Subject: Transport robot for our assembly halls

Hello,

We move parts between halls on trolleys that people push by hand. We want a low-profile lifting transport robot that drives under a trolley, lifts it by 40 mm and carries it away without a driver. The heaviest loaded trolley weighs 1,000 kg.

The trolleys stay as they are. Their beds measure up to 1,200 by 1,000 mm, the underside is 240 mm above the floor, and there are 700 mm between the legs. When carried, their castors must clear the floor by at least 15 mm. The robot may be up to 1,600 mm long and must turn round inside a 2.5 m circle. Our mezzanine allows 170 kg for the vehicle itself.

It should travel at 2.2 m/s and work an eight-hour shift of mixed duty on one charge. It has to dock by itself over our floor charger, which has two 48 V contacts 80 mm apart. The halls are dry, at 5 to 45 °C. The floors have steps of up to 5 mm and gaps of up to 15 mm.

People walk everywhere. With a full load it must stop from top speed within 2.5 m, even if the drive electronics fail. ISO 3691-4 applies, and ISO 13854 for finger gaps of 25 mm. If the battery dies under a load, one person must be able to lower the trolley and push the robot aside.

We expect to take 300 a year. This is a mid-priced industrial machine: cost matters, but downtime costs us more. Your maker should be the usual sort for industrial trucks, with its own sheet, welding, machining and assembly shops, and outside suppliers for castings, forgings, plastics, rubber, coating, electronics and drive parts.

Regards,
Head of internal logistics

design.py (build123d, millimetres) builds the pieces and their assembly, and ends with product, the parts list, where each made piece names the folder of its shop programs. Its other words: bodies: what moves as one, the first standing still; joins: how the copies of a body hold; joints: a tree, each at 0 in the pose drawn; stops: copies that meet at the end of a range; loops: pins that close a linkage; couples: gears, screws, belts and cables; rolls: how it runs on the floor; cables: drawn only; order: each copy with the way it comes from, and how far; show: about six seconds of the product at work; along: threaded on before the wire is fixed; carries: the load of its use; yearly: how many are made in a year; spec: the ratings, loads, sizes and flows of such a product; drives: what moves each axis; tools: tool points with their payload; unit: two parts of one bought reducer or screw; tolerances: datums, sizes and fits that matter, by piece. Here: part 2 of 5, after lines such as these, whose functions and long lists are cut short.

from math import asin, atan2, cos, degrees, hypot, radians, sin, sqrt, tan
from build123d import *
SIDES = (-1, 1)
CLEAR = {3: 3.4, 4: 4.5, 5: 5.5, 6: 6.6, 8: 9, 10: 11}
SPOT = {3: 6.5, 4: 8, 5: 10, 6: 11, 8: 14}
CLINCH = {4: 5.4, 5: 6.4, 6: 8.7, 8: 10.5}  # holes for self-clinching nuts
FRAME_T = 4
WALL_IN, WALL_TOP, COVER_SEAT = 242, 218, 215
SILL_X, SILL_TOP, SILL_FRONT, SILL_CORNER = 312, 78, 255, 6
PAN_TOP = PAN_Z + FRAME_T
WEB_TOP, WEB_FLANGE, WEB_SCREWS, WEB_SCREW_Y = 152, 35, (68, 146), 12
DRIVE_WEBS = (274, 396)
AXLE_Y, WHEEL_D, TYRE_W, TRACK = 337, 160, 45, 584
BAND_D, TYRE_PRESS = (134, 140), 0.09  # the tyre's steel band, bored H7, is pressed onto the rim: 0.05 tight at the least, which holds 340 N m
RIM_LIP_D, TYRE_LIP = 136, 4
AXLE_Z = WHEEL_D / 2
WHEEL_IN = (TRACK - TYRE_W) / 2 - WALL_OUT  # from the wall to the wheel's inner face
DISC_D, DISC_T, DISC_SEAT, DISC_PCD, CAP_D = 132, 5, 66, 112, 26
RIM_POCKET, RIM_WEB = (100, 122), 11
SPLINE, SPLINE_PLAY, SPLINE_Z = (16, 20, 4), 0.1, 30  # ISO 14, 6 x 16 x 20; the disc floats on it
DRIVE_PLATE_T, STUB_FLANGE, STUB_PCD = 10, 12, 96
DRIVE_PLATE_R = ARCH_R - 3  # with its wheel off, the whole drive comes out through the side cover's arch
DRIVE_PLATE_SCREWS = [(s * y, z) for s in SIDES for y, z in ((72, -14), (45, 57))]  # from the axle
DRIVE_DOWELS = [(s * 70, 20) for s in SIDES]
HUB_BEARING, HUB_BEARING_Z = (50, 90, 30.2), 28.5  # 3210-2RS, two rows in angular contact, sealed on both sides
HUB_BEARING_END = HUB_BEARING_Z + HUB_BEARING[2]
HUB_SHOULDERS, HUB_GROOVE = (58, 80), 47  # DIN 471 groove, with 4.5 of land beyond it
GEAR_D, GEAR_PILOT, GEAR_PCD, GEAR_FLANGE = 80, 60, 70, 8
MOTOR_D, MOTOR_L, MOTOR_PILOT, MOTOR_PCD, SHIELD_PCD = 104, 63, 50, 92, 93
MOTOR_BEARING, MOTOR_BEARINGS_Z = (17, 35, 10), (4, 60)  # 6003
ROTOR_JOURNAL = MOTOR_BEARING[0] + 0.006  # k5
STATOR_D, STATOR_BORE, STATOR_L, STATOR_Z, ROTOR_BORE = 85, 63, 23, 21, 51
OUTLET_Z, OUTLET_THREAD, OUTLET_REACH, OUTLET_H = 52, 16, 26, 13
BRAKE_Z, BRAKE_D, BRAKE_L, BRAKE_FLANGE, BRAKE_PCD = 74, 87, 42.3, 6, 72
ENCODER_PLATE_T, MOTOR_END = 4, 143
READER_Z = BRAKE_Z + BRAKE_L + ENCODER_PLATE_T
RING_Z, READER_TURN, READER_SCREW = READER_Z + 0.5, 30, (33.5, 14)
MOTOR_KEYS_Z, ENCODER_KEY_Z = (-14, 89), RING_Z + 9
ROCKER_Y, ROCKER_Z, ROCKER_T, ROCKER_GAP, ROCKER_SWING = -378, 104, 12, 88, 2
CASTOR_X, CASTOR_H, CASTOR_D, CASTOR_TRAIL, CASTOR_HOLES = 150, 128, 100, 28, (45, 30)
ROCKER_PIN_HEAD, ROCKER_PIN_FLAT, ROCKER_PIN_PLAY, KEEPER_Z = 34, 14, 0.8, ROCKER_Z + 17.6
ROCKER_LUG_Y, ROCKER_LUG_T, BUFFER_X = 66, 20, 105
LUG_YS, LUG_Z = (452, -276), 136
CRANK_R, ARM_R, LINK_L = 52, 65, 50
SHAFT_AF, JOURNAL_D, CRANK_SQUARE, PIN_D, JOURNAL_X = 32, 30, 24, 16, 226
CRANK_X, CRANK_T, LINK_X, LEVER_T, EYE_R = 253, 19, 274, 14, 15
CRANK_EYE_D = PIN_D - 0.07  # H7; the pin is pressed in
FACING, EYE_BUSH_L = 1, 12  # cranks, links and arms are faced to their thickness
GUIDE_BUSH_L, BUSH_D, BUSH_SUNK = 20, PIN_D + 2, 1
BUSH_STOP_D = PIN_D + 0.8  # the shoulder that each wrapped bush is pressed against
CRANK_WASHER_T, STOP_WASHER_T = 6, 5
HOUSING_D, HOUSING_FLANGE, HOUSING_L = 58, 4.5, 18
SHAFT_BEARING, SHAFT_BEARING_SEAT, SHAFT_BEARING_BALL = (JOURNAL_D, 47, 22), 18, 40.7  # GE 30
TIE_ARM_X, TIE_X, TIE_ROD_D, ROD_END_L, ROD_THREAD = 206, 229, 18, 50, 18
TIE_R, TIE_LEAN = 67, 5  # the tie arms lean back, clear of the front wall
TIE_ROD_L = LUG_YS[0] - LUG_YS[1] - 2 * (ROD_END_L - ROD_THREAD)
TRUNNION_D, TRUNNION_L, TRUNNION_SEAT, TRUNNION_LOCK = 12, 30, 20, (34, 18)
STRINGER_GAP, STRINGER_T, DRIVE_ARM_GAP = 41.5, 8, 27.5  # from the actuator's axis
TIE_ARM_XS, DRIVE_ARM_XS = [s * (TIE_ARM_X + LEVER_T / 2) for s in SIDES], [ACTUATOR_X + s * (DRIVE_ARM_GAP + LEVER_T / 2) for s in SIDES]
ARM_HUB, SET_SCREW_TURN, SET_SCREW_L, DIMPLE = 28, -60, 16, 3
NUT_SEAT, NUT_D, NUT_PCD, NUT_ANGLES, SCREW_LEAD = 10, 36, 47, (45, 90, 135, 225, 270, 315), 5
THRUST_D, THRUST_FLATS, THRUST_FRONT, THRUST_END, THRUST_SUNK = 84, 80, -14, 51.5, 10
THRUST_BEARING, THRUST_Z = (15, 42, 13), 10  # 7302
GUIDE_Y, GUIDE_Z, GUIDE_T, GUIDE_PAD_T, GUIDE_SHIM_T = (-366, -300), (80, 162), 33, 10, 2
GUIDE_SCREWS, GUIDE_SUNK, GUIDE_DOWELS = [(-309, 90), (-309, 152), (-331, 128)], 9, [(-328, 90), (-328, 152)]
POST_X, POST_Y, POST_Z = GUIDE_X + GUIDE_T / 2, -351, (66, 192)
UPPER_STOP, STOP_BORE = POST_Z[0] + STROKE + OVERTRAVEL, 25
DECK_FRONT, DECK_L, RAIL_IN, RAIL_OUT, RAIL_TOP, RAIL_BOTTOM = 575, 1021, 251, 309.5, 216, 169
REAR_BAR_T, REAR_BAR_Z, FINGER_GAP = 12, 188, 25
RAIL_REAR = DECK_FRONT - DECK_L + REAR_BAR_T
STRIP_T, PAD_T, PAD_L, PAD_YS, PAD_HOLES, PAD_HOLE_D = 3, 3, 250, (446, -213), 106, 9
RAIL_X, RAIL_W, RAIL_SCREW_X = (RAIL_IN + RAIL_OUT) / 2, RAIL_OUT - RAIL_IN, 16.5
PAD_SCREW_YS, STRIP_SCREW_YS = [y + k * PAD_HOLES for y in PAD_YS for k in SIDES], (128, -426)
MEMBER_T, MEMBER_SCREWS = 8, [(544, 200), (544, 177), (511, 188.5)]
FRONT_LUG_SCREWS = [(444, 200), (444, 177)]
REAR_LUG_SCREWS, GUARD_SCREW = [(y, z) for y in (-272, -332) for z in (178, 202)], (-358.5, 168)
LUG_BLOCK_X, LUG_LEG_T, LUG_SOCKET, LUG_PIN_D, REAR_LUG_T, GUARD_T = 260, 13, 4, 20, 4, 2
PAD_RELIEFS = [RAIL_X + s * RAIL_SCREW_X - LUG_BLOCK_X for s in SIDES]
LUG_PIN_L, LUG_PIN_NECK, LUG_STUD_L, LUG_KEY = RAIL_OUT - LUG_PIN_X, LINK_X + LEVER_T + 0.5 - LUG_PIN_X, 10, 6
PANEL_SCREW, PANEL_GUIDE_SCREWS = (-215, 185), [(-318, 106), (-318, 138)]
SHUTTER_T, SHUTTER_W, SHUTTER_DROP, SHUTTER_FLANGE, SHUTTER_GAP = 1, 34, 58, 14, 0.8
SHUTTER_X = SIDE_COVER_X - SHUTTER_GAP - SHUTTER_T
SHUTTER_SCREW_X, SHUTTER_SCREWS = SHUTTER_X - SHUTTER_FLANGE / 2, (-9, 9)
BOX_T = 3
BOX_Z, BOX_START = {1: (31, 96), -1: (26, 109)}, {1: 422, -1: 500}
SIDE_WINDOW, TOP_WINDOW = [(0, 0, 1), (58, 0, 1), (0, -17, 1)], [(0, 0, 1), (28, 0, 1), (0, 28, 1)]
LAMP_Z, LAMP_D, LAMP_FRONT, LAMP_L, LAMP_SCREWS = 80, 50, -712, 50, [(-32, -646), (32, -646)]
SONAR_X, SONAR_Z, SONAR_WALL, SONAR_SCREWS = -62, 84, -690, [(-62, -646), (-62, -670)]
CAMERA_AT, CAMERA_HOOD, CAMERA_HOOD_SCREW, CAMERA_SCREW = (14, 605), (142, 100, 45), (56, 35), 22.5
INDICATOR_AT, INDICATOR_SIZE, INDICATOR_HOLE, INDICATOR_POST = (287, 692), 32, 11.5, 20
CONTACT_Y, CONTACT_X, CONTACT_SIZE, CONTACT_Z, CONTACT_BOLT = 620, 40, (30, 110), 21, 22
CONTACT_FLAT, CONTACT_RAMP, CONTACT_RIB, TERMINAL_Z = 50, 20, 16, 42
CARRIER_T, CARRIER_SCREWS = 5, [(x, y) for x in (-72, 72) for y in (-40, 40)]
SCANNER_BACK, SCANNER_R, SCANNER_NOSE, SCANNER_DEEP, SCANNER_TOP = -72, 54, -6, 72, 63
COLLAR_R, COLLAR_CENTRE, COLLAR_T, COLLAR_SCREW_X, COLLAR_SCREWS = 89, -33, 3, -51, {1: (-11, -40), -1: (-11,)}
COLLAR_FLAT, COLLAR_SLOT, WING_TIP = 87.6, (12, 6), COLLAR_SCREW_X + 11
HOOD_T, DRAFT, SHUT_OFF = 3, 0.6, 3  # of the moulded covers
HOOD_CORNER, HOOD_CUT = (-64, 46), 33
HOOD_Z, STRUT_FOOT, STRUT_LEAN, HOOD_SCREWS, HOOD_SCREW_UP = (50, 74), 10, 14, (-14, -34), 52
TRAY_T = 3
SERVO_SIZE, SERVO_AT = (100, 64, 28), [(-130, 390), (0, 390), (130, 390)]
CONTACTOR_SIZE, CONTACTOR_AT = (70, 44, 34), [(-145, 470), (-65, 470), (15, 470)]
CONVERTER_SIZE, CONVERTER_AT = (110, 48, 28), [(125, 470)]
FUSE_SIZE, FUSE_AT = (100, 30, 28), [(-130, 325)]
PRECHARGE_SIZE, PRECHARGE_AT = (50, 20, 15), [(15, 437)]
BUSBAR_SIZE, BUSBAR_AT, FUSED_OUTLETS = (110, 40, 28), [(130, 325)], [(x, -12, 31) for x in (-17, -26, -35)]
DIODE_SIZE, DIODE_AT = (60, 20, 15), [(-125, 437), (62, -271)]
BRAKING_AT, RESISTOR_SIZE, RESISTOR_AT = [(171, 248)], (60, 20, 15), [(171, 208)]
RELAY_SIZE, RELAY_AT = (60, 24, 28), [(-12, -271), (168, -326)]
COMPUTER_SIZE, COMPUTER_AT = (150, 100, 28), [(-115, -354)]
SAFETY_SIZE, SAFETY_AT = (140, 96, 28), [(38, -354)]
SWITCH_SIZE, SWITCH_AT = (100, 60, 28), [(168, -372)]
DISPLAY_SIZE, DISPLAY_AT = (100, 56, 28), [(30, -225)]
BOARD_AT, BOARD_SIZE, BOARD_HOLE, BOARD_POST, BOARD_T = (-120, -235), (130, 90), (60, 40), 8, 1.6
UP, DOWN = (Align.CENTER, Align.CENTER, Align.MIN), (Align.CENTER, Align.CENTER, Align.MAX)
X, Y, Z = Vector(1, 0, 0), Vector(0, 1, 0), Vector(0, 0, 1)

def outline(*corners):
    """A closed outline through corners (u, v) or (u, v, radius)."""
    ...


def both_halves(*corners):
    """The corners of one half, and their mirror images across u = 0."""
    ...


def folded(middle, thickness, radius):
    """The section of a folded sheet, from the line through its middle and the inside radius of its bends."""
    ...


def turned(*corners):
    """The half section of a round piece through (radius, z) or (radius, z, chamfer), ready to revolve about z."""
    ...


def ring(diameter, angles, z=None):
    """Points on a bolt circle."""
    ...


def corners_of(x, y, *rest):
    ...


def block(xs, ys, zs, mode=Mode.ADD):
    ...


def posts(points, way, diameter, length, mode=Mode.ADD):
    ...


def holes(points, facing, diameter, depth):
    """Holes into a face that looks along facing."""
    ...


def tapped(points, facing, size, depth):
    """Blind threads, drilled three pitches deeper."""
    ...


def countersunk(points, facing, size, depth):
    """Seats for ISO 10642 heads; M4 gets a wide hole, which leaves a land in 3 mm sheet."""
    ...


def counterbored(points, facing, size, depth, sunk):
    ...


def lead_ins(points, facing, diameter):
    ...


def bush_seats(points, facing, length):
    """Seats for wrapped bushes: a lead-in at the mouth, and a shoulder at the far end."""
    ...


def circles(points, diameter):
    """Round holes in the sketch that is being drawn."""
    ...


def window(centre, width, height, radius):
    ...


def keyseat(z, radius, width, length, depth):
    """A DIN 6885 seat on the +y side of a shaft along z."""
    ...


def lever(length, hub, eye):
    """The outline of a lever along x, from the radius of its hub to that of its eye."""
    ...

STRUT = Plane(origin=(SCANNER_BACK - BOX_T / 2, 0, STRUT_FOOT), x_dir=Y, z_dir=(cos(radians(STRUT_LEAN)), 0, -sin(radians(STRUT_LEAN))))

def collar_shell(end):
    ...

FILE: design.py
def make_front_collar():
    with BuildPart() as collar:
        add(collar_shell(1))
        for s in SIDES:
            holes([(COLLAR_SCREW_X, s * (COLLAR_R + 1), z) for z in COLLAR_SCREWS[1]], Y * s, CLEAR[5], COLLAR_T + 2)
    return collar.part


def make_rear_collar():
    with BuildPart() as collar:
        add(collar_shell(-1))
        with BuildSketch(Plane.XZ):
            with Locations((COLLAR_SCREW_X - COLLAR_SLOT[0] / 2, *COLLAR_SCREWS[-1])):
                SlotCenterToCenter(*COLLAR_SLOT)
        extrude(amount=COLLAR_R + 1, both=True, mode=Mode.SUBTRACT)
    return collar.part


def hood_body(inset=0):
    low, top = HOOD_Z
    height, slope = top - low - inset, tan(radians(2 * DRAFT))
    with BuildPart() as body:
        with Locations((COLLAR_CENTRE, 0, low)):
            Cone(COLLAR_R - inset, COLLAR_R - inset - height * slope, height, rotation=(0, 0, 180), align=UP)
        for s in SIDES:  # its corners clear the box
            split(bisect_by=Plane(origin=(HOOD_CORNER[0], s * HOOD_CORNER[1], low), z_dir=(cos(radians(HOOD_CUT)), -s * sin(radians(HOOD_CUT)), -slope)).offset(inset))
        split(bisect_by=STRUT.offset(BOX_T / 2 + inset))  # its back leans with the strut
        if inset:  # a ring inside lands on the scanner when the hood is leant on
            revolve(turned((28.4, top - inset), (30.6, top - inset), (30.4, SCANNER_TOP + 2), (28.6, SCANNER_TOP + 2)), mode=Mode.SUBTRACT)
            for y in HOOD_SCREWS:  # pads for the threaded inserts
                extrude(STRUT * outline((y - 4.7, 30), (y + 4.7, 30), (y + 5.4, 75), (y - 5.4, 75)), BOX_T / 2 + 2 * HOOD_T, STRUT.z_dir, mode=Mode.SUBTRACT)
        else:
            fillet(body.edges().group_by(Axis.Z)[-1], 2)
    return body.part


def hood_shell():
    with BuildPart() as shell:
        add(hood_body())
        add(hood_body(HOOD_T), mode=Mode.SUBTRACT)
    return shell.part


def make_hood():
    with BuildPart() as hood:
        add(hood_shell())
        holes([STRUT.from_local_coords((y, HOOD_SCREW_UP, BOX_T / 2)) for y in HOOD_SCREWS], -STRUT.z_dir, 5, 2 * HOOD_T)
    return hood.part


def camera_hood_body(inset=0):
    width, depth, height = CAMERA_HOOD
    with BuildPart() as body:
        with BuildSketch():
            RectangleRounded(width - 2 * inset, depth - 2 * inset, 12 - inset)
        extrude(amount=height - inset, taper=SHUT_OFF)
        fillet(body.edges().group_by(Axis.Z)[-1], 4 - inset)
        with BuildSketch():  # two cowls for plugs in its back
            with Locations((-21, 3 - depth / 2), (26, 3 - depth / 2)):
                RectangleRounded(24 - 2 * inset, 20 - 2 * inset, 5.5 - inset)
        extrude(amount=24 - inset, taper=SHUT_OFF)
    return body.part


def make_camera_hood():
    _, depth, height = CAMERA_HOOD
    lean = height * tan(radians(DRAFT))
    with BuildPart() as hood:
        add(camera_hood_body())
        add(camera_hood_body(HOOD_T), mode=Mode.SUBTRACT)
        with Locations(*corners_of(*CAMERA_HOOD_SCREW)):  # wells for the screws
            Cone(6.5, 6.5 + lean, height - 1, align=UP)
            with Locations((0, 0, HOOD_T)):
                Cone(4.2, 4.2 + lean, height - HOOD_T, align=UP, mode=Mode.SUBTRACT)
        holes(corners_of(*CAMERA_HOOD_SCREW, HOOD_T), Z, CLEAR[4], HOOD_T)
        extrude(Plane.XZ.offset(-depth / 2) * outline(*both_halves((46, 0), (44, 26, 8))), HOOD_T + 2, mode=Mode.SUBTRACT, dir=-Y)  # the camera looks out here
    return hood.part


def pane(corners):
    """A window, a glue line smaller than its opening."""
    with BuildPart() as opal:
        with BuildSketch():
            add(outline(*corners))
            offset(amount=-0.18)
        extrude(amount=BOX_T)
    return opal.part


def make_side_window():
    return pane(SIDE_WINDOW)


def make_top_window():
    return pane(TOP_WINDOW)


def lid_angle(width, wall_y, tip_y, drop, screws, hole):
    """An angle under the rear lid; z = 0 is the lid's underside."""
    with BuildPart() as angle:
        extrude(Plane.YZ * folded([(wall_y + BOX_T / 2, -drop - 15), (wall_y + BOX_T / 2, -BOX_T / 2), (tip_y, -BOX_T / 2)], BOX_T, BOX_T), width / 2, both=True)
        holes([(x, y, 0) for x, y in screws], Z, CLINCH[4], BOX_T)
        holes([(0, wall_y, -drop)], -Y, hole, BOX_T)
    return angle.part


def make_lamp_bracket():
    return lid_angle(82, LAMP_FRONT + LAMP_L, -637, BOX_Z[-1][1] - BOX_T - LAMP_Z, LAMP_SCREWS, 12.5)


def make_sonar_bracket():
    return lid_angle(32, SONAR_WALL, -637, BOX_Z[-1][1] - BOX_T - SONAR_Z, [(0, y) for _, y in SONAR_SCREWS], 18.5)


def make_contact_carrier():  # insulates the charging contacts from the pan
    with BuildPart() as carrier:
        with BuildSketch():
            RectangleRounded(164, CONTACT_SIZE[1] + 24, 8)
            circles(corners_of(CONTACT_X, CONTACT_BOLT), CLEAR[5])
            circles(CARRIER_SCREWS, 5)
            for s in SIDES:
                window((s * CONTACT_X, 0), CONTACT_SIZE[0] + 5, CONTACT_RIB + 1, 2.5)
        extrude(amount=CARRIER_T)
    return carrier.part


def make_charging_contact():  # a shoe with a ramp at each end; its rib comes up through the carrier and takes the cable lug
    (width, length), back, top = CONTACT_SIZE, PAN_TOP - CONTACT_Z, TERMINAL_Z - CONTACT_Z
    rise = (length - CONTACT_FLAT) / 2 * tan(radians(CONTACT_RAMP))
    with BuildPart() as shoe:
        extrude(Plane.YZ * outline(*both_halves((CONTACT_FLAT / 2, 0), (length / 2, rise), (length / 2, back), (CONTACT_RIB / 2, back), (CONTACT_RIB / 2, top))), width / 2, both=True)
        tapped([(0, s * CONTACT_BOLT, back) for s in SIDES], Z, 5, 10)
        tapped([(0, 0, top)], Z, 5, 12)
    return shoe.part


# ---------------------------------------------------------------- wheel drive; z runs outward from the wall
def make_drive_plate():
    r = DRIVE_PLATE_R
    with BuildPart() as plate:
        with BuildSketch():
            Circle(r)
            split(bisect_by=Plane.XZ, keep=Keep.BOTTOM)
            add(outline((r, 0), (r, -24, 8), (45, -60, 8), (-85, -60, 4), (-108, -34, 2), (-r, -34, 4), (-r, 0)))
            circles([(0, 0)], GEAR_PILOT)
            circles(ring(GEAR_PCD, range(45, 360, 90)), CLEAR[6])
            circles(ring(STUB_PCD, range(0, 360, 60)), 8)
            circles(DRIVE_PLATE_SCREWS, CLEAR[8])
            circles(DRIVE_DOWELS, 5.97)
        extrude(amount=DRIVE_PLATE_T)
        for face, facing in ((DRIVE_PLATE_T, Z), (0, -Z)):  # the gearbox enters one face and the stub axle the other
            lead_ins([(0, 0, face)], facing, GEAR_PILOT)
    return plate.part


def make_stub_axle():
    face, nose, groove = DRIVE_PLATE_T + STUB_FLANGE, HUB_BEARING[0] / 2 - 0.01, HUB_BEARING_END
    pilot, end = GEAR_PILOT / 2 - 0.015, DISC_SEAT - 0.5
    with BuildPart() as stub:
        revolve(turned((17, 6, 0.5), (pilot, 6, 0.5), (pilot, DRIVE_PLATE_T), (58, DRIVE_PLATE_T, 0.5), (58, face, 0.5), (HUB_SHOULDERS[0] / 2, face), (HUB_SHOULDERS[0] / 2, HUB_BEARING_Z, 0.5), (nose, HUB_BEARING_Z),
                       (nose, groove), (HUB_GROOVE / 2, groove), (HUB_GROOVE / 2, groove + 2.15), (nose, groove + 2.15), (nose, end, 0.5), (17, end, 0.5)))
        counterbored(ring(GEAR_PCD, range(45, 360, 90), face), Z, 6, STUB_FLANGE, 7)
        counterbored(ring(STUB_PCD, range(0, 360, 60), face), Z, 8, STUB_FLANGE, 8.5)
    return stub.part


WHEEL_OUT = WHEEL_IN + TYRE_W
BAND_END, TYRE_SEAT_D = WHEEL_OUT - TYRE_LIP, BAND_D[0] + TYRE_PRESS


def make_wheel_rim():  # the tyre is pressed on from the inner side, up to the lip
    bore, seat, lip, web = HUB_BEARING[1] / 2 - 0.015, TYRE_SEAT_D / 2, RIM_LIP_D / 2, DISC_SEAT - RIM_WEB  # N7
    inner, outer = (d / 2 for d in RIM_POCKET)
    with BuildPart() as rim:
        revolve(turned((HUB_SHOULDERS[1] / 2, WHEEL_IN, 0.5), (seat, WHEEL_IN, 1), (seat, BAND_END), (lip, BAND_END), (lip, WHEEL_OUT), (DISC_D / 2, WHEEL_OUT, 0.3), (DISC_D / 2, DISC_SEAT),
                       (bore, DISC_SEAT, 0.5), (bore, HUB_BEARING_Z), (HUB_SHOULDERS[1] / 2, HUB_BEARING_Z)))
        revolve(turned((inner, WHEEL_IN), (outer, WHEEL_IN), (outer, web), (inner, web)), mode=Mode.SUBTRACT)
        holes(ring(DISC_PCD, range(0, 360, 60), DISC_SEAT), Z, 5, RIM_WEB)
    return rim.part


def make_tyre():
    """The cast polyurethane tread of a press-on tyre; on the outer side it reaches down over its band."""
    band, lip = BAND_D[1] / 2, RIM_LIP_D / 2 + 0.1
    with BuildPart() as tyre:
        revolve(Plane.XZ * outline((WHEEL_D / 2, WHEEL_IN, 3), (WHEEL_D / 2, WHEEL_OUT, 3), (lip, WHEEL_OUT), (lip, BAND_END), (band, BAND_END), (band, WHEEL_IN)))
    return tyre.part


def make_tyre_band():
    return sleeve(*BAND_D, WHEEL_IN, BAND_END)


def spline(play=0):
    """The section of the gearbox's shaft; with play, that of its hub."""
    root, tip, tooth = SPLINE
    with BuildSketch() as section:
        with PolarLocations(0, 3):
            Rectangle(2 * tip, tooth + play)
        Circle(tip / 2 + 1.5 * play, mode=Mode.INTERSECT)
        Circle(root / 2 + play)
    return section.sketch


def wheel_disc_blank():
    r, face, bore = DISC_D / 2 - 0.015, DISC_SEAT + DISC_T, SPLINE[0] / 2 + SPLINE_PLAY
    with BuildPart() as blank:
        revolve(turned((bore, SPLINE_Z, 2.5), (16, SPLINE_Z, 0.5), (16, DISC_SEAT), (r, DISC_SEAT, 0.5), (r, face, 0.5), (CAP_D / 2, face), (CAP_D / 2, face - 6), (bore, face - 6)))
    return blank.part


def make_wheel_disc():
    face = DISC_SEAT + DISC_T
    with BuildPart() as disc:
        add(wheel_disc_blank())
        extrude(spline(SPLINE_PLAY), face, mode=Mode.SUBTRACT)
        countersunk(ring(DISC_PCD, range(0, 360, 60), face), Z, 5, DISC_T)
        holes(ring(DISC_PCD, (30, 150, 270), face), Z, 5, DISC_T)  # jacking threads
    return disc.part


def spacer(bore, outside, length):
    with BuildPart() as tube:
        revolve(turned((bore / 2, 0), (outside / 2, 0, 0.3), (outside / 2, length, 0.3), (bore / 2, length)))
    return tube.part


def make_hub_spacer():  # holds the outer ring under the disc
    return spacer(HUB_SHOULDERS[1], HUB_BEARING[1] - 0.15, DISC_SEAT - HUB_BEARING_END - 0.2)


# ---------------------------------------------------------------- motor
def make_motor_housing():
    r, seat, bore, pilot = MOTOR_D / 2, MOTOR_BEARING[1] / 2 - 0.01, STATOR_D / 2 + 0.025, MOTOR_PILOT / 2 - 0.015
    floor = MOTOR_BEARINGS_Z[0] + MOTOR_BEARING[2]
    with BuildPart() as housing:
        revolve(turned((15, -3), (pilot, -3, 0.5), (pilot, 0), (r, 0, 0.5), (r, MOTOR_L, 0.5), (bore, MOTOR_L, 0.5), (bore, STATOR_Z), (bore - 1.2, STATOR_Z), (bore - 1.2, floor), (seat, floor, 0.5),
                       (seat, MOTOR_BEARINGS_Z[0]), (15, MOTOR_BEARINGS_Z[0])))
        tapped(ring(MOTOR_PCD, range(45, 360, 90), 0), -Z, 5, 10)
        tapped(ring(SHIELD_PCD, range(45, 360, 90), MOTOR_L), Z, 4, 11)
        holes([(0, r, OUTLET_Z)], Y, OUTLET_THREAD, 12)
    return housing.part


def make_end_shield():
    r, seat, pilot, low = MOTOR_D / 2, MOTOR_BEARING[1] / 2, STATOR_D / 2, MOTOR_BEARINGS_Z[1]
    with BuildPart() as shield:
        revolve(turned((seat, low, 0.5), (pilot, low, 0.5), (pilot, MOTOR_L), (r, MOTOR_L, 0.3), (r, BRAKE_Z, 0.3), (14, BRAKE_Z), (14, low + 10.3), (seat, low + 10.3)))
        countersunk(ring(SHIELD_PCD, range(45, 360, 90), BRAKE_Z), Z, 4, BRAKE_Z - MOTOR_L)
        holes(ring(BRAKE_PCD, (90, 210, 330), BRAKE_Z), Z, 4, BRAKE_Z - low)
    return shield.part


def make_rotor_shaft():
    journal, seat, front, rear = ROTOR_JOURNAL / 2, ROTOR_BORE / 2 - 0.015, MOTOR_BEARINGS_Z[0] + MOTOR_BEARING[2], MOTOR_BEARINGS_Z[1]
    with BuildPart() as shaft:
        revolve(turned((0, -25), (6.99, -25, 0.5), (6.99, 0), (journal, 0, 0.5), (journal, front), (10.5, front), (10.5, STATOR_Z - 4), (27, STATOR_Z - 4), (27, STATOR_Z - 2), (seat, STATOR_Z - 2),
                       (seat, STATOR_Z + STATOR_L + 2, 0.5), (10.5, STATOR_Z + STATOR_L + 2), (10.5, rear), (journal, rear), (journal, BRAKE_Z - 2, 0.5), (6.99, BRAKE_Z - 2), (6.99, RING_Z), (5.99, RING_Z),
                       (5.99, RING_Z + 18, 0.5), (0, RING_Z + 18)))
        for z in MOTOR_KEYS_Z:
            keyseat(z, 7, 5, 16, 3)
        keyseat(ENCODER_KEY_Z, 6, 4, 12, 2.5)
    return shaft.part


READER_SCREWS = [tuple(Vector(READER_SCREW[0], s * READER_SCREW[1]).rotate(Axis.Z, READER_TURN))[:2] for s in SIDES]
MOTOR_COVER_SCREWS, BRAKE_LEAD, READER_LEAD = ring(BRAKE_PCD, (150, 300)), (0, -46), ring(58, [READER_TURN])[0]


def make_encoder_plate():
    with BuildPart() as plate:
        with BuildSketch():
            Circle(MOTOR_D / 2 - 2.8)
            circles([(0, 0)], 22)
            circles(ring(BRAKE_PCD, (90, 210, 330)), CLEAR[4])
            circles(MOTOR_COVER_SCREWS, 4)
            circles(READER_SCREWS, 3)
            window((0, -MOTOR_D / 2 + 2), 10, 16, 3)  # the brake's lead passes
        extrude(amount=ENCODER_PLATE_T)
    return plate.part


def make_motor_cover():
    r, lean, boss = MOTOR_D / 2, (MOTOR_END - BRAKE_Z) * tan(radians(DRAFT)), MOTOR_END - READER_Z
    with BuildPart() as cover:
        revolve(Plane.XZ * outline((r - 2, BRAKE_Z), (r, BRAKE_Z), (r - lean, MOTOR_END, 2.5), (0, MOTOR_END), (0, MOTOR_END - 2.2), (r - 2 - lean, MOTOR_END - 2.2, 0.6)))
        with Locations(*[(*p, READER_Z) for p in MOTOR_COVER_SCREWS]):  # wells for the screws
            Cone(6, 6.3, boss - 1, align=UP)
            with Locations((0, 0, 2.2)):
                Cone(4.1, 4.4, boss - 2.2, align=UP, mode=Mode.SUBTRACT)
        holes([(*p, READER_Z + 2.2) for p in MOTOR_COVER_SCREWS], Z, CLEAR[4], 2.2)
        holes([(*BRAKE_LEAD, MOTOR_END)], Z, 5, 2.2)
        holes([(*READER_LEAD, MOTOR_END)], Z, 9, 2.2)
    return cover.part


# ---------------------------------------------------------------- rocker
def make_rocker():
    wide = ROCKER_LUG_Y + ROCKER_LUG_T
    with BuildPart() as rocker:
        with BuildSketch():
            add(outline(*both_halves((BUFFER_X + 14, wide, 6), (BUFFER_X + 28, 46, 15), (CASTOR_X + 58, 46, 8), (CASTOR_X + 58, -46, 8), (BUFFER_X + 28, -46, 15), (BUFFER_X + 14, -wide, 6))))
            circles([(s * CASTOR_X + x, y) for s in SIDES for x, y in corners_of(*CASTOR_HOLES)], 8)
            window((0, 0), 130, 56, 25)
        extrude(amount=ROCKER_T)
    return rocker.part


def make_rocker_lug():  # both are welded on, then reamed in line
    top = CASTOR_H - ROCKER_Z
    with BuildPart() as lug:
        with BuildSketch():
            add(outline(*both_halves((34, top), (34, 0, 6), (14, -21, 10))))
            circles([(0, 0)], 23)
        extrude(amount=ROCKER_LUG_T)
        lead_ins([(0, 0, ROCKER_LUG_T)], Z, 23)
    return lug.part


def headed_pin(diameter, grip, head, groove, slot, land):
    """A pin with a DIN 471 groove; z = 0 is under its head."""
    r = diameter / 2 - 0.02
    with BuildPart() as pin:
        revolve(turned((0, 3), (head / 2, 3, 0.5), (head / 2, 0), (r, 0), (r, -grip), (groove / 2, -grip), (groove / 2, -grip - slot), (r, -grip - slot), (r, -grip - slot - land, 0.6), (0, -grip - slot - land)))
    return pin.part


def make_rocker_pin():
    with BuildPart() as pin:
        add(headed_pin(20, 2 * (ROCKER_GAP + FRAME_T) + ROCKER_PIN_PLAY, ROCKER_PIN_HEAD, 19, 1.3, 3))
        block((-20, 20), (ROCKER_PIN_FLAT, 20), (0, 3), Mode.SUBTRACT)  # a screw's head beside the flat keeps it from turning
    return pin.part


def lift_shaft_blank():
    """Hexagon bar; a cone behind each journal leads it into the arms."""
    end, journal = CRANK_X + CRANK_T - 1, JOURNAL_D / 2 - 0.012
    half = [(0, end), (journal, end, 1), (journal, JOURNAL_X), (journal + 4, JOURNAL_X - 7)]
    with BuildPart() as blank:
        with BuildSketch():
            RegularPolygon(SHAFT_AF / 2, 6, major_radius=False, rotation=30)
        extrude(amount=end, both=True)
        revolve(turned(*half, *[(c[0], -c[1], *c[2:]) for c in reversed(half)]), mode=Mode.INTERSECT)
        for s in SIDES:
            tapped([(0, 0, s * end)], Z * s, 10, 20)
    return blank.part


def make_lift_shaft():
    with BuildPart() as shaft:
        add(lift_shaft_blank())
        for s in SIDES:  # squares for the cranks
            with BuildSketch(Plane.XY.offset(s * CRANK_X)):
                Circle(JOURNAL_D)
                Rectangle(CRANK_SQUARE, CRANK_SQUARE, mode=Mode.SUBTRACT)
            extrude(amount=s * CRANK_T, mode=Mode.SUBTRACT)
        holes([ring(SHAFT_AF, [SET_SCREW_TURN], z)[0] for z in TIE_ARM_XS + DRIVE_ARM_XS], X.rotate(Axis.Z, SET_SCREW_TURN), 4.2, DIMPLE)  # these place the arms
    return shaft.part


def make_shaft_housing():  # welded into the wall, then bored in line with its fellow
    r, seat, floor = HOUSING_D / 2, SHAFT_BEARING[1] / 2 - 0.01, HOUSING_FLANGE - SHAFT_BEARING_SEAT
    with BuildPart() as housing:
        revolve(turned((21, -HOUSING_L, 0.5), (r, -HOUSING_L, 1), (r, 0), (r + 3, 0, 0.3), (r + 3, HOUSING_FLANGE, 0.3), (seat, HOUSING_FLANGE, 0.8), (seat, floor), (21, floor)))
    return housing.part


def disc_washer(bore, outside, thickness):
    with BuildPart() as washer:
        with BuildSketch():
            Circle(outside / 2)
            circles([(0, 0)], bore)
        extrude(amount=thickness)
    return washer.part


def make_crank():
    with BuildPart() as crank:
        with BuildSketch():
            add(lever(CRANK_R, 26, EYE_R + 1))
            Rectangle(CRANK_SQUARE + 0.05, CRANK_SQUARE + 0.05, mode=Mode.SUBTRACT)
            circles([(CRANK_R, 0)], CRANK_EYE_D)
        extrude(amount=CRANK_T)
        lead_ins([(CRANK_R, 0, CRANK_T)], Z, CRANK_EYE_D)
    return crank.part


def make_crank_washer():
    return disc_washer(CLEAR[10], 40, CRANK_WASHER_T)


def make_lift_link():
    with BuildPart() as link:
        with BuildSketch():
            SlotCenterToCenter(LINK_L, 2 * EYE_R, rotation=90)
            circles([(0, s * LINK_L / 2) for s in SIDES], BUSH_STOP_D)
        extrude(amount=LEVER_T)
        bush_seats([(0, s * LINK_L / 2, LEVER_T) for s in SIDES], Z, EYE_BUSH_L)
    return link.part


ARM_LEAD_IN = 2.6


def shaft_arm(length, lean, eye_bore):
    flats = SHAFT_AF / 2 + 0.05
    with BuildPart() as arm:
        with BuildSketch():
            Circle(ARM_HUB)
            add(lever(length, 21, EYE_R + 1), rotation=lean)
            RegularPolygon(flats, 6, major_radius=False, rotation=30, mode=Mode.SUBTRACT)
            circles(ring(2 * length, [lean]), eye_bore)
        extrude(amount=LEVER_T / 2, both=True)
        with Locations((0, 0, LEVER_T / 2)):
            Cone(SHAFT_AF / 2, SHAFT_AF / 2 + ARM_LEAD_IN, ARM_LEAD_IN, align=DOWN, mode=Mode.SUBTRACT)
        holes(ring(2 * ARM_HUB, [SET_SCREW_TURN], 0), X.rotate(Axis.Z, SET_SCREW_TURN), 6, 14)
    return arm.part


def make_drive_arm():
    with BuildPart() as arm:
        add(shaft_arm(ARM_R, 0, BUSH_STOP_D))
        bush_seats([(ARM_R, 0, LEVER_T / 2)], Z, EYE_BUSH_L)
    return arm.part


def make_tie_arm():
    return shaft_arm(TIE_R, TIE_LEAN, 12)


def make_tie_rod():
    half, thread = TIE_ROD_L / 2, ROD_THREAD + 14
    with BuildPart() as rod:
        revolve(turned((0, -half), (6, -half, 1.2), (6, thread - half), (TIE_ROD_D / 2, thread - half, 1), (TIE_ROD_D / 2, half - thread, 1), (6, half - thread), (6, half, 1.2), (0, half)))
    return rod.part


def make_tie_pin():
    return headed_pin(12, TIE_X + 8 - TIE_ARM_X + 0.2, 17, 11.5, 1.1, 1.8)


LUG_PIN_SKIN = [(PIN_D / 2 - 0.02, 0, 0.5), (PIN_D / 2 - 0.02, LUG_PIN_NECK), (LUG_PIN_D / 2 - 0.04, LUG_PIN_NECK, 0.5), (LUG_PIN_D / 2 - 0.04, LUG_PIN_L, 0.5)]


def make_lug_pin():
    with BuildPart() as pin:
        revolve(turned((CLEAR[6] / 2, 0), *LUG_PIN_SKIN, (SPOT[6] / 2, LUG_PIN_L), (SPOT[6] / 2, LUG_PIN_L - 9), (CLEAR[6] / 2, LUG_PIN_L - 9)))
    return pin.part


def make_front_lug_pin():
    """A shoulder screw, flush with the rail: only its socket shows."""
    with BuildPart() as pin:
        revolve(turned((0, -LUG_STUD_L), (4, -LUG_STUD_L, 0.8), (4, -2), (3.1, -2), (3.1, 0), *LUG_PIN_SKIN, (0, LUG_PIN_L)))
        holes([(0, 0, LUG_PIN_L)], Z, LUG_KEY - 0.1, LUG_KEY + 2)
        hexagon(LUG_KEY, LUG_PIN_L - LUG_KEY, LUG_PIN_L, Mode.SUBTRACT)
    return pin.part


NUT_NOTCHES, NUT_NOTCH_D = ring(GEAR_PCD, range(45, 360, 90)), 12


def nut_block_blank():
    half, r = DRIVE_ARM_GAP - 1, PIN_D / 2 - 0.02
    with BuildPart() as blank:
        revolve(turned((0, -half - 16), (r, -half - 16, 0.6), (r, -half), (32, -half, 1), (32, half, 1), (r, half), (r, half + 16, 0.6), (0, half + 16)))
    return blank.part


def make_nut_block():  # its trunnions lie along z, and the screw along y
    with BuildPart() as block_:
        add(nut_block_blank())
        block((-32, 32), (-32, -NUT_SEAT), (-DRIVE_ARM_GAP, DRIVE_ARM_GAP), Mode.SUBTRACT)
        holes([(0, -NUT_SEAT, 0)], -Y, NUT_D + 0.04, 50)
        holes([(u, -NUT_SEAT, v) for u, v in NUT_NOTCHES], -Y, NUT_NOTCH_D, 50)  # a straight driver passes to the gearbox screws
        tapped([(v, -NUT_SEAT, u) for u, v in ring(NUT_PCD, NUT_ANGLES)], -Y, 6, 12)
    return block_.part


def make_thrust_housing():
    r, seat, recess = THRUST_D / 2, THRUST_BEARING[1] / 2, THRUST_END - 3.3
    with BuildPart() as housing:
        revolve(turned((12, THRUST_FRONT), (r, THRUST_FRONT, 1), (r, THRUST_END, 0.5), (GEAR_PILOT / 2 + 0.015, THRUST_END, 0.5), (GEAR_PILOT / 2 + 0.015, recess), (seat, recess, 0.5), (seat, THRUST_Z),
                       (17, THRUST_Z), (17, THRUST_Z - 1), (12, THRUST_Z - 1)))
        counterbored(ring(GEAR_PCD, range(45, 360, 90), THRUST_FRONT), -Z, 6, THRUST_END - THRUST_FRONT, THRUST_SUNK)
        for s in SIDES:
            block((s * THRUST_FLATS / 2, s * r), (-r, r), (THRUST_FRONT, THRUST_END), Mode.SUBTRACT)
            holes([(s * THRUST_FLATS / 2, 0, 0)], X * s, TRUNNION_D, TRUNNION_SEAT)
            holes([(s * THRUST_FLATS / 2, 0, 0)], X * s, 4, THRUST_FLATS / 2)  # lets the air out
            holes([(s * TRUNNION_LOCK[0], -r, 0)], -Y, 8, r - TRUNNION_LOCK[1])  # the pin's set screw goes in from above
            holes([(s * TRUNNION_LOCK[0], -r, 0)], -Y, 6, r)
    return housing.part


def make_thrust_spacer():  # holds the outer rings under the gearbox
    return spacer(35, THRUST_BEARING[1] - 0.1, THRUST_END - 3 - THRUST_Z - 2 * THRUST_BEARING[2] - 0.1)

def make_guide_block():
    with BuildPart() as guide:
        block(GUIDE_Y, GUIDE_Z, (0, GUIDE_T))
        holes([(POST_Y, GUIDE_Z[1], GUIDE_T / 2)], Y, BUSH_STOP_D, GUIDE_Z[1] - GUIDE_Z[0])
        holes([(POST_Y, GUIDE_Z[0], GUIDE_T / 2)], -Y, STOP_BORE, UPPER_STOP - GUIDE_Z[0])  # its ceiling is the upper stop
        for mouth, facing in ((GUIDE_Z[1], Y), (UPPER_STOP, -Y)):
            bush_seats([(POST_Y, mouth, GUIDE_T / 2)], facing, GUIDE_BUSH_L)
        holes([(*p, GUIDE_T) for p in GUIDE_DOWELS], Z, 7.97, GUIDE_T)
        for face, facing in ((GUIDE_T, Z), (0, -Z)):  # both faces alike: one block serves the left and the right side
            counterbored([(*p, face) for p in GUIDE_SCREWS], facing, 8, GUIDE_T, GUIDE_SUNK)
            tapped([(*p, face) for p in PANEL_GUIDE_SCREWS], facing, 4, 9)
    return guide.part


def make_guide_post():
    length, r = POST_Z[1] - POST_Z[0], PIN_D / 2 - 0.05
    with BuildPart() as post:
        revolve(turned((0, 0), (r, 0, 1), (r, length, 1), (0, length)))
        tapped([(0, 0, 0)], -Z, 6, 15)
        tapped([(0, 0, length)], Z, 6, 15)
    return post.part


def make_stop_washer():
    return disc_washer(CLEAR[6], 23, STOP_WASHER_T)


# ---------------------------------------------------------------- deck
def make_right_rail():
    half, lug = FRAME_T / 2, LUG_YS[0]
    out = RAIL_W / 2
    with BuildPart() as rail:
        extrude(Plane.XZ.offset(-DECK_FRONT) * folded([(half - out, RAIL_TOP - 24), (half - out, RAIL_TOP - half), (out - half, RAIL_TOP - half), (out - half, RAIL_TOP - 12)], FRAME_T, FRAME_T), DECK_FRONT - RAIL_REAR)
        block((-out, 2 * FRAME_T + 2 - out), (DECK_FRONT - MEMBER_T - 4, DECK_FRONT), (0, RAIL_TOP), Mode.SUBTRACT)  # room for the cross member
        with BuildSketch(Plane.YZ.offset(out)):
            add(outline((DECK_FRONT, RAIL_TOP - 12), (DECK_FRONT, RAIL_BOTTOM, 2), (lug + 55, RAIL_BOTTOM, 5), (lug - 3, LUG_Z - 25, 14), (lug - 40, RAIL_BOTTOM, 5), (-357, RAIL_BOTTOM, 10),
                        (RAIL_REAR, REAR_BAR_Z), (RAIL_REAR, RAIL_TOP - 12)))
            circles([(AXLE_Y, AXLE_Z + 5)], 184)  # arch over the wheel
            circles([(lug, LUG_Z)], LUG_PIN_D)  # reamed in line with the socket of its block
        extrude(amount=-FRAME_T)
        holes([(out, y, z) for y, z in MEMBER_SCREWS + FRONT_LUG_SCREWS], X, CLEAR[8], FRAME_T)
        holes([(out, y, z) for y, z in REAR_LUG_SCREWS], X, CLEAR[6], FRAME_T)
        holes([(s * RAIL_SCREW_X, y, RAIL_TOP) for s in SIDES for y in (*PAD_SCREW_YS, *STRIP_SCREW_YS)], Z, 4, FRAME_T)
        holes([(POST_X - RAIL_X, POST_Y, RAIL_TOP)], Z, 12, FRAME_T)  # the post's screw goes in here, under the strip
    return rail.part


def make_left_rail():
    with BuildPart() as rail:
        add(mirror(make_right_rail(), Plane.YZ, mode=Mode.PRIVATE))
    return rail.part


def make_rear_bar():
    with BuildPart() as bar:
        extrude(outline(*both_halves((RAIL_OUT, REAR_BAR_Z), (RAIL_OUT, RAIL_TOP, 2 * FRAME_T))), REAR_BAR_T)
    return bar.part


def make_front_member():
    x, y, top = RAIL_OUT - FRAME_T - MEMBER_T / 2, DECK_FRONT - MEMBER_T / 2, RAIL_TOP - 2 * FRAME_T
    with BuildPart() as member:
        extrude(Plane.XY.offset(RAIL_BOTTOM) * folded(both_halves((-x, 500), (-x, y)), MEMBER_T, 2 * MEMBER_T), top - RAIL_BOTTOM)
        block((1 - RAIL_IN, RAIL_IN - 1), (DECK_FRONT - MEMBER_T, DECK_FRONT), (top, RAIL_TOP))
        for s in SIDES:
            holes([(s * (RAIL_OUT - FRAME_T), u, z) for u, z in MEMBER_SCREWS], X * s, 8, MEMBER_T)
    return member.part


def make_rail_strip():
    with BuildPart() as strip:
        with BuildSketch():
            with Locations((0, (DECK_FRONT + RAIL_REAR) / 2 - 1)):
                RectangleRounded(RAIL_W - 1, DECK_FRONT - RAIL_REAR - 2, 2)
            circles([(s * RAIL_SCREW_X, y) for s in SIDES for y in PAD_SCREW_YS], CLEAR[4])
        extrude(amount=STRIP_T)
        countersunk([(s * RAIL_SCREW_X, y, STRIP_T) for s in SIDES for y in STRIP_SCREW_YS], Z, 4, STRIP_T)
    return strip.part


def make_load_pad():
    """Anti-slip rubber, bonded to the strip; the heads of the screws lie below its face."""
    with BuildPart() as pad:
        with BuildSketch():
            RectangleRounded(RAIL_W - 1, PAD_L, 2)
            circles(corners_of(RAIL_SCREW_X, PAD_HOLES), PAD_HOLE_D)
        extrude(amount=PAD_T)
    return pad.part


def lug_block(pin, ys, width, screws, size):
    """Fills the rail above a lug; its leg carries the lug pin's inner end. z runs outward."""
    top = RAIL_TOP - FRAME_T
    with BuildPart() as lug:
        block(ys, (GUIDE_Z[1], top), (0, width))
        chamfer(lug.edges().filter_by(Axis.X).group_by(Axis.Z)[-1].sort_by(Axis.Y)[-1], FRAME_T)
        extrude(outline((pin + 22, GUIDE_Z[1]), (pin + 14, LUG_Z - 14, 12), (pin - 14, LUG_Z - 14, 12), (pin - 22, GUIDE_Z[1])), LUG_LEG_T)
        holes([(pin, LUG_Z, LUG_LEG_T)], Z, PIN_D, LUG_SOCKET)
        holes([(pin, LUG_Z, LUG_LEG_T)], Z, size, LUG_LEG_T)
        tapped([(*p, width) for p in screws], Z, size, 2 * size + 3)
    return lug.part


def make_right_front_lug_block():
    return lug_block(LUG_YS[0], (LUG_YS[0] - 22, LUG_YS[0] + 22), RAIL_OUT - FRAME_T - LUG_BLOCK_X, FRONT_LUG_SCREWS, 8)


def make_left_front_lug_block():
    with BuildPart() as lug:
        add(mirror(make_right_front_lug_block(), Plane.XY, mode=Mode.PRIVATE))
    return lug.part


def make_right_rear_lug_block():
    top, post, width = RAIL_TOP - FRAME_T, POST_X - LUG_BLOCK_X, RAIL_OUT - FRAME_T - REAR_LUG_T - GUARD_T - LUG_BLOCK_X
    with BuildPart() as lug:
        add(lug_block(LUG_YS[1], (POST_Y - 13, LUG_YS[1] + 22), width, REAR_LUG_SCREWS, 6))
        tapped([(*GUARD_SCREW, width)], Z, 5, 10)
        holes([(LUG_YS[1] - 22, GUIDE_Z[1], 0)], -Z, 10, RAIL_W)  # relief for the cutter
        holes([(POST_Y, GUIDE_Z[1], post)], -Y, PIN_D - 0.05, POST_Z[1] - GUIDE_Z[1])
        counterbored([(POST_Y, top, post)], Y, 6, top - POST_Z[1], 7)
        holes([(PAD_SCREW_YS[2], top, z) for z in PAD_RELIEFS], Y, 5, 2)  # room for the tips of two pad screws
        tapped([(LUG_YS[1] + y, GUIDE_Z[1], SHUTTER_SCREW_X - LUG_BLOCK_X) for y in SHUTTER_SCREWS], -Y, 4, 8)
    return lug.part


def make_left_rear_lug_block():
    with BuildPart() as lug:
        add(mirror(make_right_rear_lug_block(), Plane.XY, mode=Mode.PRIVATE))
    return lug.part


def make_rear_lug():
    pin, top = LUG_YS[1], RAIL_TOP - 2 * FRAME_T
    with BuildPart() as lug:
        with BuildSketch():
            add(outline((pin + 16, top), (pin + 16, LUG_Z - 37, 15.5), (-342, RAIL_BOTTOM), (-342, top)))
            circles([(pin, LUG_Z)], LUG_PIN_D)  # reamed in line with the socket of its block
            circles(REAR_LUG_SCREWS, CLEAR[6])
        extrude(amount=REAR_LUG_T)
    return lug.part


def make_lift_guard():
    """Rises with the deck, outside the lift panel."""
    pin, top = LUG_YS[1], RAIL_TOP - 2 * FRAME_T
    with BuildPart() as guard:
        with BuildSketch():
            add(outline((pin + 15, top), (pin + 15, LUG_Z - 5, 10), (-308, SILL_TOP + 1, 2), (-375, 173, 4), (-375, top)))
            circles([(pin, LUG_Z)], LUG_PIN_D + 1)
            circles(REAR_LUG_SCREWS, CLEAR[6])
            circles([GUARD_SCREW], CLEAR[5])
            circles([(-314, 143)], 7)
        extrude(amount=GUARD_T)
    return guard.part


def make_slot_shutter():  # hangs from the rear lug block close behind the lift panel, and shuts its slot at every height; the lug pin is its z
    half, top = SHUTTER_T / 2, GUIDE_Z[1] - LUG_Z
    with BuildPart() as shutter:
        extrude(Plane.YZ * folded([(-SHUTTER_DROP, half), (top - half, half), (top - half, -SHUTTER_FLANGE)], SHUTTER_T, SHUTTER_T), SHUTTER_W / 2, both=True)
        fillet(shutter.edges().filter_by(Axis.Z).group_by(Axis.Y)[0], 3)
        holes([(0, 0, SHUTTER_T)], Z, LUG_PIN_D + 1, SHUTTER_T)
        holes([(x, top, SHUTTER_SCREW_X - SHUTTER_X) for x in SHUTTER_SCREWS], Y, CLEAR[4], SHUTTER_T)
    return shutter.part


def make_clamp_plate():
    (front, low), (rear, high) = REAR_LUG_SCREWS[0], REAR_LUG_SCREWS[-1]
    with BuildPart() as plate:
        with BuildSketch():
            with Locations(((front + rear) / 2, (low + high) / 2)):
                RectangleRounded(front - rear + 16, high - low + 14, 6)
            for z in (low - 10, high + 10):
                window(((front + rear) / 2, z), front - rear - 18, 18, 8)
            circles(REAR_LUG_SCREWS, CLEAR[6])
        extrude(amount=2)
    return plate.part


# ---------------------------------------------------------------- electronics
DRIVE_UNITS = [(SERVO_SIZE, SERVO_AT), (CONTACTOR_SIZE, CONTACTOR_AT), (CONVERTER_SIZE, CONVERTER_AT), (FUSE_SIZE, FUSE_AT), (BUSBAR_SIZE, BUSBAR_AT), (PRECHARGE_SIZE, PRECHARGE_AT),
               (DIODE_SIZE, DIODE_AT[:1]), (CONTACTOR_SIZE, BRAKING_AT), (RESISTOR_SIZE, RESISTOR_AT)]
CONTROL_UNITS = [(COMPUTER_SIZE, COMPUTER_AT), (SAFETY_SIZE, SAFETY_AT), (SWITCH_SIZE, SWITCH_AT), (DISPLAY_SIZE, DISPLAY_AT), (RELAY_SIZE, RELAY_AT), (DIODE_SIZE, DIODE_AT[1:])]
DRIVE_TRAY_SCREWS, COVER_POSTS = ([(s * WEB_SCREWS[0], y + WEB_SCREW_Y) for s in SIDES] for y in DRIVE_WEBS)  # two posts among the terminals carry the top cover
CONTROL_TRAY_SCREWS = [(s * WEB_SCREWS[0], ROCKER_Y + ROCKER_GAP + FRAME_T - WEB_SCREW_Y) for s in SIDES]
TROUGH_SCREWS = [(s * x, ROCKER_Y - ROCKER_GAP - FRAME_T + WEB_SCREW_Y) for s in SIDES for x in WEB_SCREWS]
BOARD_SCREWS = [(BOARD_AT[0] + x, BOARD_AT[1] + y) for x, y in corners_of(*BOARD_HOLE)]


def unit_screws(units):
    return [(x + s * (size[0] / 2 - 6), y) for size, places in units for x, y in places for s in SIDES]


def make_drive_tray():
    with BuildPart() as tray:
        with BuildSketch():
            add(outline((-187, 280, 5), (132, 280, 5), (132, 194, 5), (210, 194, 5), (210, 298, 5), (187, 321, 5), (187, 498, 5), (-187, 498, 5)))
            window((0, AXLE_Y - 15), 100, 64, 8)  # the motors' cables come up here
            circles(DRIVE_TRAY_SCREWS + COVER_POSTS, CLEAR[4])
            circles(unit_screws(DRIVE_UNITS), CLINCH[4])
        extrude(amount=TRAY_T)
    return tray.part


def make_control_tray():
    """Reaches from wall to wall, and so roofs the castors' well."""
    side = WALL_IN - 2.5
    with BuildPart() as tray:
        with BuildSketch():
            add(outline((-196, -182, 5), (100, -182, 5), (100, -304, 8), (side, -304, 5), (side, -464, 5), (-side, -464, 5), (-side, -304, 5), (-196, -304, 8)))
            circles(CONTROL_TRAY_SCREWS + TROUGH_SCREWS, CLEAR[4])
            circles(unit_screws(CONTROL_UNITS), CLINCH[4])
            circles(BOARD_SCREWS, 3)
        extrude(amount=TRAY_T)
    return tray.part


def make_power_board():
    """Fuses the 24 V branches and switches the lamps."""
    with BuildPart() as board:
        with BuildSketch():
            RectangleRounded(*BOARD_SIZE, 3)
            circles(corners_of(*BOARD_HOLE), 3.2)
        extrude(amount=BOARD_T)
    return board.part


def make_indicator_board():
    with BuildPart() as board:
        with BuildSketch():
            RectangleRounded(INDICATOR_SIZE, INDICATOR_SIZE, 2)
            circles([(s * INDICATOR_HOLE, -3) for s in SIDES], 3.2)
        extrude(amount=BOARD_T)
    return board.part


# ---------------------------------------------------------------- standard parts
KEY_AF = {3: 2.5, 4: 3, 5: 4, 6: 5, 8: 6, 10: 8}
SMALL_KEY_AF = {3: 2, 4: 2.5, 5: 3, 6: 4, 8: 5, 10: 6}


def hexagon(across_flats, low, high, mode=Mode.ADD):
    with BuildSketch(Plane.XY.offset(low)) as section:
        RegularPolygon(across_flats / 2, 6, major_radius=False)
    extrude(section.sketch, high - low, mode=mode)


def shank(size, length):
    return [(0, -length), (size / 2, -length, min(0.12 * size, 0.6))]


def cap_screw(size, length):
    head = {3: 5.5, 4: 7, 5: 8.5, 6: 10, 8: 13, 10: 16}[size]
    with BuildPart() as screw:
        revolve(turned(*shank(size, length), (size / 2, 0), (head / 2, 0), (head / 2, size, size / 12), (0, size)))
        hexagon(KEY_AF[size], 0.45 * size, size, Mode.SUBTRACT)
    return screw.part


def button_screw(size, length):
    head, high = {3: 5.7, 4: 7.6, 5: 9.5, 6: 10.5, 8: 14, 10: 17.5}[size] / 2, 0.55 * size
    with BuildPart() as screw:
        revolve(turned(*shank(size, length), (size / 2, 0), (head, 0), (head, 0.15 * high), (0.85 * head, 0.55 * high), (0.45 * head, high), (0, high)))
        hexagon(SMALL_KEY_AF[size], 0.3 * high, high, Mode.SUBTRACT)
    return screw.part


def flat_screw(size, length):
    with BuildPart() as screw:
        revolve(turned(*shank(size, length), (size / 2, -0.62 * size), (1.12 * size, 0), (0, 0)))
        hexagon(SMALL_KEY_AF[size], -0.44 * size, 0, Mode.SUBTRACT)
    return screw.part


def hex_screw(size, length):
    with BuildPart() as screw:
        revolve(turned(*shank(size, length), (size / 2, 0), (0, 0)))
        hexagon(1.6 * size, 0, 0.7 * size)
    return screw.part


def set_screw(size, length):
    with BuildPart() as screw:
        revolve(turned(*shank(size, length), (size / 2, 0), (0, 0)))
        hexagon(size / 2, -size / 2, 0, Mode.SUBTRACT)
    return screw.part


def make_dog_screw():
    with BuildPart() as screw:
        revolve(turned((0, -SET_SCREW_L), (2, -SET_SCREW_L, 0.3), (2, 3.25 - SET_SCREW_L), (3, 3.25 - SET_SCREW_L, 0.6), (3, 0), (0, 0)))
        hexagon(3, -3, 0, Mode.SUBTRACT)
    return screw.part


def nut(bore, across_flats, height):
    with BuildPart() as hex_nut:
        hexagon(across_flats, 0, height)
        holes([(0, 0, height)], Z, bore, height)
    return hex_nut.part


def clinch_nut(size):
    """z = 0 is the sheet's far face."""
    body, height = {4: (7.9, 2), 5: (8.7, 2), 6: (11, 4), 8: (12.7, 5.5)}[size]
    with BuildPart() as insert:
        revolve(turned((size / 2, -0.9), (CLINCH[size] / 2, -0.9), (CLINCH[size] / 2, 0), (body / 2, 0), (body / 2, height), (size / 2, height)))
    return insert.part


def sleeve(bore, outside, low, high):
    with BuildPart() as tube:
        revolve(turned((bore / 2, low), (outside / 2, low), (outside / 2, high), (bore / 2, high)))
    return tube.part


def flanged_bush(bore, outside, length, flange):
    """z = 0 is under the flange."""
    wall = (outside - bore) / 2
    with BuildPart() as bush:
        revolve(turned((bore / 2, wall - length), (outside / 2, wall - length, wall / 3), (outside / 2, 0), (flange / 2, 0), (flange / 2, wall), (bore / 2, wall)))
    return bush.part


def circlip(groove, width, thickness):
    """DIN 471: the ring thins toward its two lugs."""
    eye = groove / 2 + 0.75 * width
    with BuildPart() as clip:
        with BuildSketch():
            with Locations((-0.2 * width, 0)):
                Circle(groove / 2 + 0.8 * width)
            with Locations((eye - 0.5 * width, 0)):
                RectangleRounded(2.2 * width, 3.6 * width, 0.5 * width)
            circles([(0, 0)], groove)
            circles([(eye - 0.1 * width, s * 1.15 * width) for s in SIDES], 0.6 * width)
            Rectangle(2 * groove, width, align=(Align.MIN, Align.CENTER), mode=Mode.SUBTRACT)
        extrude(amount=thickness)
    return clip.part


def inner_ring(bore, outside, width):
    return sleeve(bore, bore + 0.32 * (outside - bore), 0, width)


def outer_ring(bore, outside, width):
    """With its balls and seals."""
    inner, race = bore / 2 + 0.16 * (outside - bore) + 0.1, outside / 2 - 0.16 * (outside - bore)
    with BuildPart() as outer:
        revolve(turned((inner, 0.3), (race, 0.3), (race, 0), (outside / 2, 0), (outside / 2, width), (race, width), (race, width - 0.3), (inner, width - 0.3)))
    return outer.part


def make_shaft_bearing_ball():
    bore, _, width = SHAFT_BEARING
    with BuildPart() as ball:
        Sphere(SHAFT_BEARING_BALL / 2 - 0.05)
        Cylinder(SHAFT_BEARING_BALL, width, mode=Mode.INTERSECT)
        Cylinder(bore / 2, width, mode=Mode.SUBTRACT)
    return ball.part


def make_shaft_bearing_race():
    with BuildPart() as race:
        Cylinder(SHAFT_BEARING[1] / 2, SHAFT_BEARING_SEAT)
        Sphere(SHAFT_BEARING_BALL / 2, mode=Mode.SUBTRACT)
    return race.part


def parallel_key(width, height, length):
    """Lies along z, on y = 0."""
    with BuildPart() as key:
        with BuildSketch(Plane.XZ):
            SlotOverall(length, width, rotation=90)
        extrude(amount=-height)
    return key.part


def dowel(diameter, length):
    with BuildPart() as pin:
        revolve(turned((0, 0), (diameter / 2, 0, 0.6), (diameter / 2, length, 0.6), (0, length)))
    return pin.part


def standoff(size, across_flats, length, stud):
    with BuildPart() as pillar:
        hexagon(across_flats, 0, length)
        posts([(0, 0, 0)], -Z, size, stud)
        holes([(0, 0, length)], Z, size, min(2 * size, length - 1))
    return pillar.part


def make_trunnion_pin():
    with BuildPart() as pin:
        add(dowel(TRUNNION_D - 0.02, TRUNNION_L))
        holes([(0, 0, TRUNNION_L)], Z, 6, 12)
    return pin.part


def make_hub_cap():
    """Three ribs grip the disc's bore."""
    rib, root = CAP_D / 2 + 0.04, CAP_D / 2 - 1
    with BuildPart() as cap:
        revolve(turned((root - 1.5, 0), (root, 0), *[corner for z in (0.6, 2.2, 3.8) for corner in ((root, z), (rib, z + 0.5), (rib, z + 0.8), (root, z + 0.8))],
                       (root, 5), (CAP_D / 2 - 0.1, 5), (CAP_D / 2 - 0.1, 6), (0, 6), (0, 4.5), (root - 1.5, 4.5)))
    return cap.part


LUG_T, LUG_REACH, SPRING_WASHER_T = 1.5, 24, 1.2


def make_cable_lug():
    with BuildPart() as lug:
        block((-6, 11), (-5.5, 5.5), (0, LUG_T))
        posts([(10, 0, 4)], X, 8, LUG_REACH - 10)
        holes([(0, 0, LUG_T)], Z, 5.3, LUG_T)
    return lug.part


def make_rod_end():
    """The ball's bore lies along z, the shank along x."""
    with BuildPart() as eye:
        Cylinder(16, 12)
        with BuildSketch(Plane.YZ.offset(ROD_END_L)):
            RegularPolygon(9.5, 6, major_radius=False)
        extrude(amount=-6.5)
        posts([(20, 0, 0)], X, 17.5, ROD_END_L - 20)
        block((10, 21), (-7, 7), (-5, 5))
        Sphere(11.15, mode=Mode.SUBTRACT)
        holes([(ROD_END_L, 0, 0)], X, 12, 22)
    return eye.part


def make_rod_end_ball():
    with BuildPart() as ball:
        Sphere(11.1)
        Cylinder(12, 16, mode=Mode.INTERSECT)
        Cylinder(6, 16, mode=Mode.SUBTRACT)
    return ball.part


def grommet(bore, hole, sheet):
    r = hole / 2
    with BuildPart() as rubber:
        revolve(turned((bore / 2, -sheet - 2), (r + 0.8, -sheet - 2, 0.7), (r + 0.8, -sheet), (r, -sheet), (r, 0), (r + 3, 0), (r + 3, 2, 1), (bore / 2, 2)))
    return rubber.part


def make_web_plug():
    with BuildPart() as plug_:
        add(grommet(16, 24, FRAME_T))
        Cylinder(9, 2, align=UP)
    return plug_.part


def make_buffer():
    with BuildPart() as foot:
        revolve(turned((0, -4), (8.4, -4), (10, 0), (0, 0)))
    return foot.part


# ---------------------------------------------------------------- bought drive units
def make_stator():
    with BuildPart() as stack:
        Cylinder(STATOR_D / 2, STATOR_L, align=UP)
        Cylinder(STATOR_BORE / 2, STATOR_L, align=UP, mode=Mode.SUBTRACT)
        with PolarLocations(STATOR_BORE / 2, 18):
            Box(2.4, 1.2, STATOR_L, align=UP, mode=Mode.SUBTRACT)
    return stack.part


def make_windings():
    inner, outer = STATOR_BORE / 2 + 1.3, STATOR_D / 2 - 2.2
    with BuildPart() as coils:
        for z in (-5.5, STATOR_L):
            revolve(turned((inner, z, 1), (outer, z, 1), (outer, z + 5.5, 1), (inner, z + 5.5, 1)))
    return coils.part


def make_rotor():
    outer = STATOR_BORE / 2 - 0.6
    with BuildPart() as rotor:
        add(sleeve(ROTOR_BORE, 2 * outer, -2, STATOR_L + 2))
        with Locations((0, 0, STATOR_L / 2)):
            with PolarLocations(outer, 20):
                Box(5, 0.5, STATOR_L + 4, mode=Mode.SUBTRACT)  # between the magnets
    return rotor.part


def make_lead_outlet():
    """An elbow on a swivelling foot; z points out of the housing, and the leads leave side by side along y."""
    with BuildPart() as outlet:
        block((-11, 11), (-12, OUTLET_REACH), (0, OUTLET_H))
        fillet(outlet.edges().filter_by(Axis.Y).group_by(Axis.Z)[-1], 3)
        posts([(0, 0, 0)], -Z, OUTLET_THREAD, 8)
        holes([(0, 0, -8)], -Z, 12.5, 14)
    return outlet.part


def make_brake():
    """The disc runs between the armature and the brake's own steel flange."""
    screws, r, armature = ring(BRAKE_PCD, (90, 210, 330), 0), BRAKE_D / 2, BRAKE_FLANGE + 6
    with BuildPart() as brake:
        revolve(turned((12.5, 0), (r, 0, 0.5), (r, BRAKE_FLANGE), (12.5, BRAKE_FLANGE)))
        revolve(turned((12.5, armature), (r - 0.5, armature), (r - 0.5, armature + 5.2), (r, armature + 5.2), (r, BRAKE_L, 0.9), (12.5, BRAKE_L)))
        posts(screws, Z, 8, armature)
        holes(screws, -Z, 4.3, BRAKE_L)
        block((-3, 3), (2 - r, -48.5), (21, 27))  # its lead leaves here
    return brake.part


def make_brake_disc():
    """The brake is drawn released, with 0.1 of air on each face."""
    with BuildPart() as disc:
        revolve(turned((7, 0.1), (31, 0.1), (31, 5.9), (12, 5.9), (12, 18), (7, 18)))
        block((-2.5, 2.5), (0, 9.3), (0, 18), Mode.SUBTRACT)
    return disc.part
